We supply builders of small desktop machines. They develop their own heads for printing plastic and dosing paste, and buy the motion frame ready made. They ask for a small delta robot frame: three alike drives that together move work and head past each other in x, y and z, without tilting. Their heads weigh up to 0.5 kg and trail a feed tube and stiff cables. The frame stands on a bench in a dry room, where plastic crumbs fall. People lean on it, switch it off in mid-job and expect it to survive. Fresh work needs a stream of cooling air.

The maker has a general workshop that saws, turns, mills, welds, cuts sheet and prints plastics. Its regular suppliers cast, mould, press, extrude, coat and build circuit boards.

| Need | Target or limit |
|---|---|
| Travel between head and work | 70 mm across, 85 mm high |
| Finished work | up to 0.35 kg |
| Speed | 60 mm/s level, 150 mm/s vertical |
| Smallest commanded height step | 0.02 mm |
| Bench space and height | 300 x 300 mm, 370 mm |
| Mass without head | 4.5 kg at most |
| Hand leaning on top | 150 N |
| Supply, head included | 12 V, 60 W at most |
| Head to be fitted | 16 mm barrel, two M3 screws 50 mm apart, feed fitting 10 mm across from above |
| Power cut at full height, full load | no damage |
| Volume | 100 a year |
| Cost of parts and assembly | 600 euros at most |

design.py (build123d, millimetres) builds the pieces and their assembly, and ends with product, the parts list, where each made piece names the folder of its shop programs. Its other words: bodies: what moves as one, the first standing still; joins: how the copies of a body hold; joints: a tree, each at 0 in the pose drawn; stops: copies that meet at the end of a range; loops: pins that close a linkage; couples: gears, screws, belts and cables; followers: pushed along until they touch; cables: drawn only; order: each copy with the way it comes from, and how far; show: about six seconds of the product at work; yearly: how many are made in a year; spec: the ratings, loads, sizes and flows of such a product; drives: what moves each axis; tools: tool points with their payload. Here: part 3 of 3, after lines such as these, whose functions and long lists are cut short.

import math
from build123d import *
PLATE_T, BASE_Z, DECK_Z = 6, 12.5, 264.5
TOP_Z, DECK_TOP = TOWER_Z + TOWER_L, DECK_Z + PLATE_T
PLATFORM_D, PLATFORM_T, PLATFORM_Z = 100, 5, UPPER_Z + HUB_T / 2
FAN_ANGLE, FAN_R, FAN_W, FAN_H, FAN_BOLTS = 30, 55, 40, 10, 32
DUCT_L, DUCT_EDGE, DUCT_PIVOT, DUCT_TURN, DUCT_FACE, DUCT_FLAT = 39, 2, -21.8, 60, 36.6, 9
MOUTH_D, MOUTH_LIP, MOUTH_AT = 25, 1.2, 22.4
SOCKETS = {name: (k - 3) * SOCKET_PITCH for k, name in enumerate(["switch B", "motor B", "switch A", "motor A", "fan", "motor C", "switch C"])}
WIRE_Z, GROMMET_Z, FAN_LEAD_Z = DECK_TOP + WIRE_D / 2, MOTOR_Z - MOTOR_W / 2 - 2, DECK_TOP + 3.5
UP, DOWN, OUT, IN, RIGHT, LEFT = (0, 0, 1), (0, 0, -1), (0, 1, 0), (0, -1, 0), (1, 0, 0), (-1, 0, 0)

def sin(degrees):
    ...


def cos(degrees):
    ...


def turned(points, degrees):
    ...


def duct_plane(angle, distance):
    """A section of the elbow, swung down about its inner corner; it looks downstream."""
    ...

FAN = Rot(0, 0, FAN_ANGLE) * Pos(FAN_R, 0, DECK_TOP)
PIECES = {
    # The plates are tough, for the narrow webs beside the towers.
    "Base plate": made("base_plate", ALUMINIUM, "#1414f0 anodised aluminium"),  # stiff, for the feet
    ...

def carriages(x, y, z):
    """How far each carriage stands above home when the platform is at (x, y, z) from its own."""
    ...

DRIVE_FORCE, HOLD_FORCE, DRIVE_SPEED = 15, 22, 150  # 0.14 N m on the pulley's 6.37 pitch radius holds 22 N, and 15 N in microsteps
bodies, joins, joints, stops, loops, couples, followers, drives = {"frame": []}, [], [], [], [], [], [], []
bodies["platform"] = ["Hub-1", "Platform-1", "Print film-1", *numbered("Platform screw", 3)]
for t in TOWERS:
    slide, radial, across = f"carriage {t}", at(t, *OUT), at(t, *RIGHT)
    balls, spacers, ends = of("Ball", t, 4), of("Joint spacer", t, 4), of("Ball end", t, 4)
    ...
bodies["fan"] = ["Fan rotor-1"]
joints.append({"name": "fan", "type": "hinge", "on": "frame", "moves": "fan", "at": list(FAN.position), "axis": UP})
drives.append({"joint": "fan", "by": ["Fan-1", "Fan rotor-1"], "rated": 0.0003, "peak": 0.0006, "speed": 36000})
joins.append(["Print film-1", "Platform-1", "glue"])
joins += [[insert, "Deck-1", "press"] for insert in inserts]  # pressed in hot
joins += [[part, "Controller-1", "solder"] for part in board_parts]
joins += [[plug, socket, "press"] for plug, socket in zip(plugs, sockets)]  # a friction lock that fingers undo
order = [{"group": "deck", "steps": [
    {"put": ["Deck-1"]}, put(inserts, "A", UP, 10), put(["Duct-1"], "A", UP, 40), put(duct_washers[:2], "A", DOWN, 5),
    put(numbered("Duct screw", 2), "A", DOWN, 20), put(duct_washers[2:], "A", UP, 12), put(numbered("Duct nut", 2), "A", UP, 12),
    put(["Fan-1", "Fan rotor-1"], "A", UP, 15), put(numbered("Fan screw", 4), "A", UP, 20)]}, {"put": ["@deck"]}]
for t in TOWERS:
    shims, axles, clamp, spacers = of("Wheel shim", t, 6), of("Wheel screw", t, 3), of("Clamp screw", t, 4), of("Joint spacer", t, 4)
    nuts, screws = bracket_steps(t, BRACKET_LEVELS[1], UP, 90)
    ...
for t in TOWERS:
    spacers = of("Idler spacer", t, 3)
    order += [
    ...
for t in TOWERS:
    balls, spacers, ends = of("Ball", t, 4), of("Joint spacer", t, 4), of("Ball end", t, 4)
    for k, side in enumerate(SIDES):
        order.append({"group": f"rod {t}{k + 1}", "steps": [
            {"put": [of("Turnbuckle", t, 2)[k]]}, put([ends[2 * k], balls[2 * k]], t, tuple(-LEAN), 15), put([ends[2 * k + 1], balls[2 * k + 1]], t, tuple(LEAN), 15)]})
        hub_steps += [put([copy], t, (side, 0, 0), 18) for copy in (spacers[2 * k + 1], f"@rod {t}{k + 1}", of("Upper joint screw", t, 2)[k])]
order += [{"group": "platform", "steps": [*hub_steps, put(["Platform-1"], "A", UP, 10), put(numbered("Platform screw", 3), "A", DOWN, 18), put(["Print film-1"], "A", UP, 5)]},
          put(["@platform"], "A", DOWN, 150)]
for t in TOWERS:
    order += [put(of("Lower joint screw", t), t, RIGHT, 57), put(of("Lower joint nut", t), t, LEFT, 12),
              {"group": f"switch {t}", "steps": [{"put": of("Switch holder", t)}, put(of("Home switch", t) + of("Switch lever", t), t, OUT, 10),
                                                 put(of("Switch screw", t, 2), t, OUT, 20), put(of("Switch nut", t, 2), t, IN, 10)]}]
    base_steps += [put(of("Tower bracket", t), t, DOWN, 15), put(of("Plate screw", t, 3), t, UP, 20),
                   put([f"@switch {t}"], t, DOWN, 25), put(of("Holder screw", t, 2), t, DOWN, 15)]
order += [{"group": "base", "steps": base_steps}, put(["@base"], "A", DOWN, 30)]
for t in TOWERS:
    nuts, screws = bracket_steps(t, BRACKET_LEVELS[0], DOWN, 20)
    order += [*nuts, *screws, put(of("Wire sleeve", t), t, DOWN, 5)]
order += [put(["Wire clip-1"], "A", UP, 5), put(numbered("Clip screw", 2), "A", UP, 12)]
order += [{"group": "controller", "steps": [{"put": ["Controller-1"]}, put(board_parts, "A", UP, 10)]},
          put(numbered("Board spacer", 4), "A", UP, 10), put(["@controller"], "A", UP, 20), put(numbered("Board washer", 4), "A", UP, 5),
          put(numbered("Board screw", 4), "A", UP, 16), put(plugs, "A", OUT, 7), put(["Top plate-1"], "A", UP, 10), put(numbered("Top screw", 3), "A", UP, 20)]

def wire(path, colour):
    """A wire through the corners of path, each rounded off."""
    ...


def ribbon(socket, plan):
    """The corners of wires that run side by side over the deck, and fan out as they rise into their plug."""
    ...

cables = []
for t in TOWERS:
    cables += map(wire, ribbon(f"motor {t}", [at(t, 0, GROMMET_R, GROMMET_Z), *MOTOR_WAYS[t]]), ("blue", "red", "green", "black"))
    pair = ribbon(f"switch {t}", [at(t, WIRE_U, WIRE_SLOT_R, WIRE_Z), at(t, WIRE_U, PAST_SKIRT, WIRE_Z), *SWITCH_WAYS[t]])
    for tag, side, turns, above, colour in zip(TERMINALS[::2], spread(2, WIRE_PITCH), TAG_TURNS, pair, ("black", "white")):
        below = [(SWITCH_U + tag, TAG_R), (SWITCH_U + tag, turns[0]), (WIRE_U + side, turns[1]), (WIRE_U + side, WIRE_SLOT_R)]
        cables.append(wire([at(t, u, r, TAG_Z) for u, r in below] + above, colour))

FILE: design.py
fan_exit, fan_bend = turned([(FAN_R - FAN_W / 2, -6), (16, -6)], FAN_ANGLE)
cables += map(wire, ribbon("fan", [(*fan_exit, FAN_LEAD_Z), fan_bend, (16.5, -8), (SOCKETS["fan"], -18)]), ("black", "red"))


def layer(z, radius, sides):
    """The platform's way round one layer's outline, with the seconds that each side takes."""
    return [((radius * cos(360 * k / sides), radius * sin(360 * k / sides), z), 0.35) for k in range(sides + 1)]


job = [((0, 0, 80), 1.2), *layer(80, 25, 4), ((0, 0, 35), 0.7), *reversed(layer(35, 25, 6)), ((0, 0, 0), 0.7)]

product = {
    "name": "Inverted linear delta robot",
    "yearly": 100,
    "pieces": PIECES,
    "bodies": bodies,
    "joins": joins,
    "joints": joints,
    "stops": stops,
    "loops": loops,
    "couples": couples,
    "followers": followers,
    "drives": drives,
    "tools": [{"on": "Platform-1", "at": [0, 0, PLATFORM_Z + PLATFORM_T], "payload_kg": 0.35}],
    # 12 V, 5 A: into the screw terminal from an outside supply of 10 A, which can open the 5 A fuse F1; transistor Q3 blocks a reversed supply.
    # Stop and power cut: relay K1 cuts drivers, fan and heater, and shorts their rail through R17. The slide switch SW1 opens its coil,
    # which is fed from the input through a 6.8 V Zener diode and lets go at 7.3 V at the latest. That brakes the motors, and a full load
    # sinks onto the buffers at about 0.2 m/s. The processor sees it on its interrupt DRIVES_ON, ends the job, and keeps drivers and
    # heater off until it is told to home again.
    # 12 V, 0.5 A: behind the resettable fuse F2, for the fan and the head socket.
    # 5 V, 0.1 A: from the board's regulator, for the processor, the USB bridge, the drivers' logic and the switches' pull-ups.
    # USB: socket J2 carries data only; the ESD array U4 clamps both lines to ground on their way to the bridge U2.
    # Motors B, A, C (1 A a coil at most): drivers A1, A2, A3, sockets J3, J4, J5, four wires each over the deck.
    # Home switches B, A, C (normally closed): inputs J7, J8, J9, two wires each beside the idler and up the tower's inner slot.
    # Fan (12 V, 0.08 A): transistor Q2, socket J10, two wires. Driver A4, the heater output and the head socket await a print head.
    "cables": cables,
    "order": order,
    "show": [{"move": {**carriages(*point), "fan": 500 * k}, "seconds": seconds} for k, (point, seconds) in enumerate(job, 1)],
    "spec": {
        "size": [262, None, 345], "volts": 12, "watts": 60,  # the most that it draws, with a print head fitted
        "grams": 4250,
        "loads": [{"on": "Top plate-1", "newtons": 150, "way": DOWN, "at": [20, 0, TOP_Z + PLATE_T]},  # a hand leans on it
                  {"on": "Platform-1", "newtons": 3 * HOLD_FORCE, "way": DOWN, "at": [35, 0, PLATFORM_Z + PLATFORM_T]}],  # all three motors stall
        "flows": [{"of": "air", "in": list(FAN.position), "out": list((FAN * duct_plane(DUCT_TURN, MOUTH_AT).location).position), "bore": 20}],
    },
}
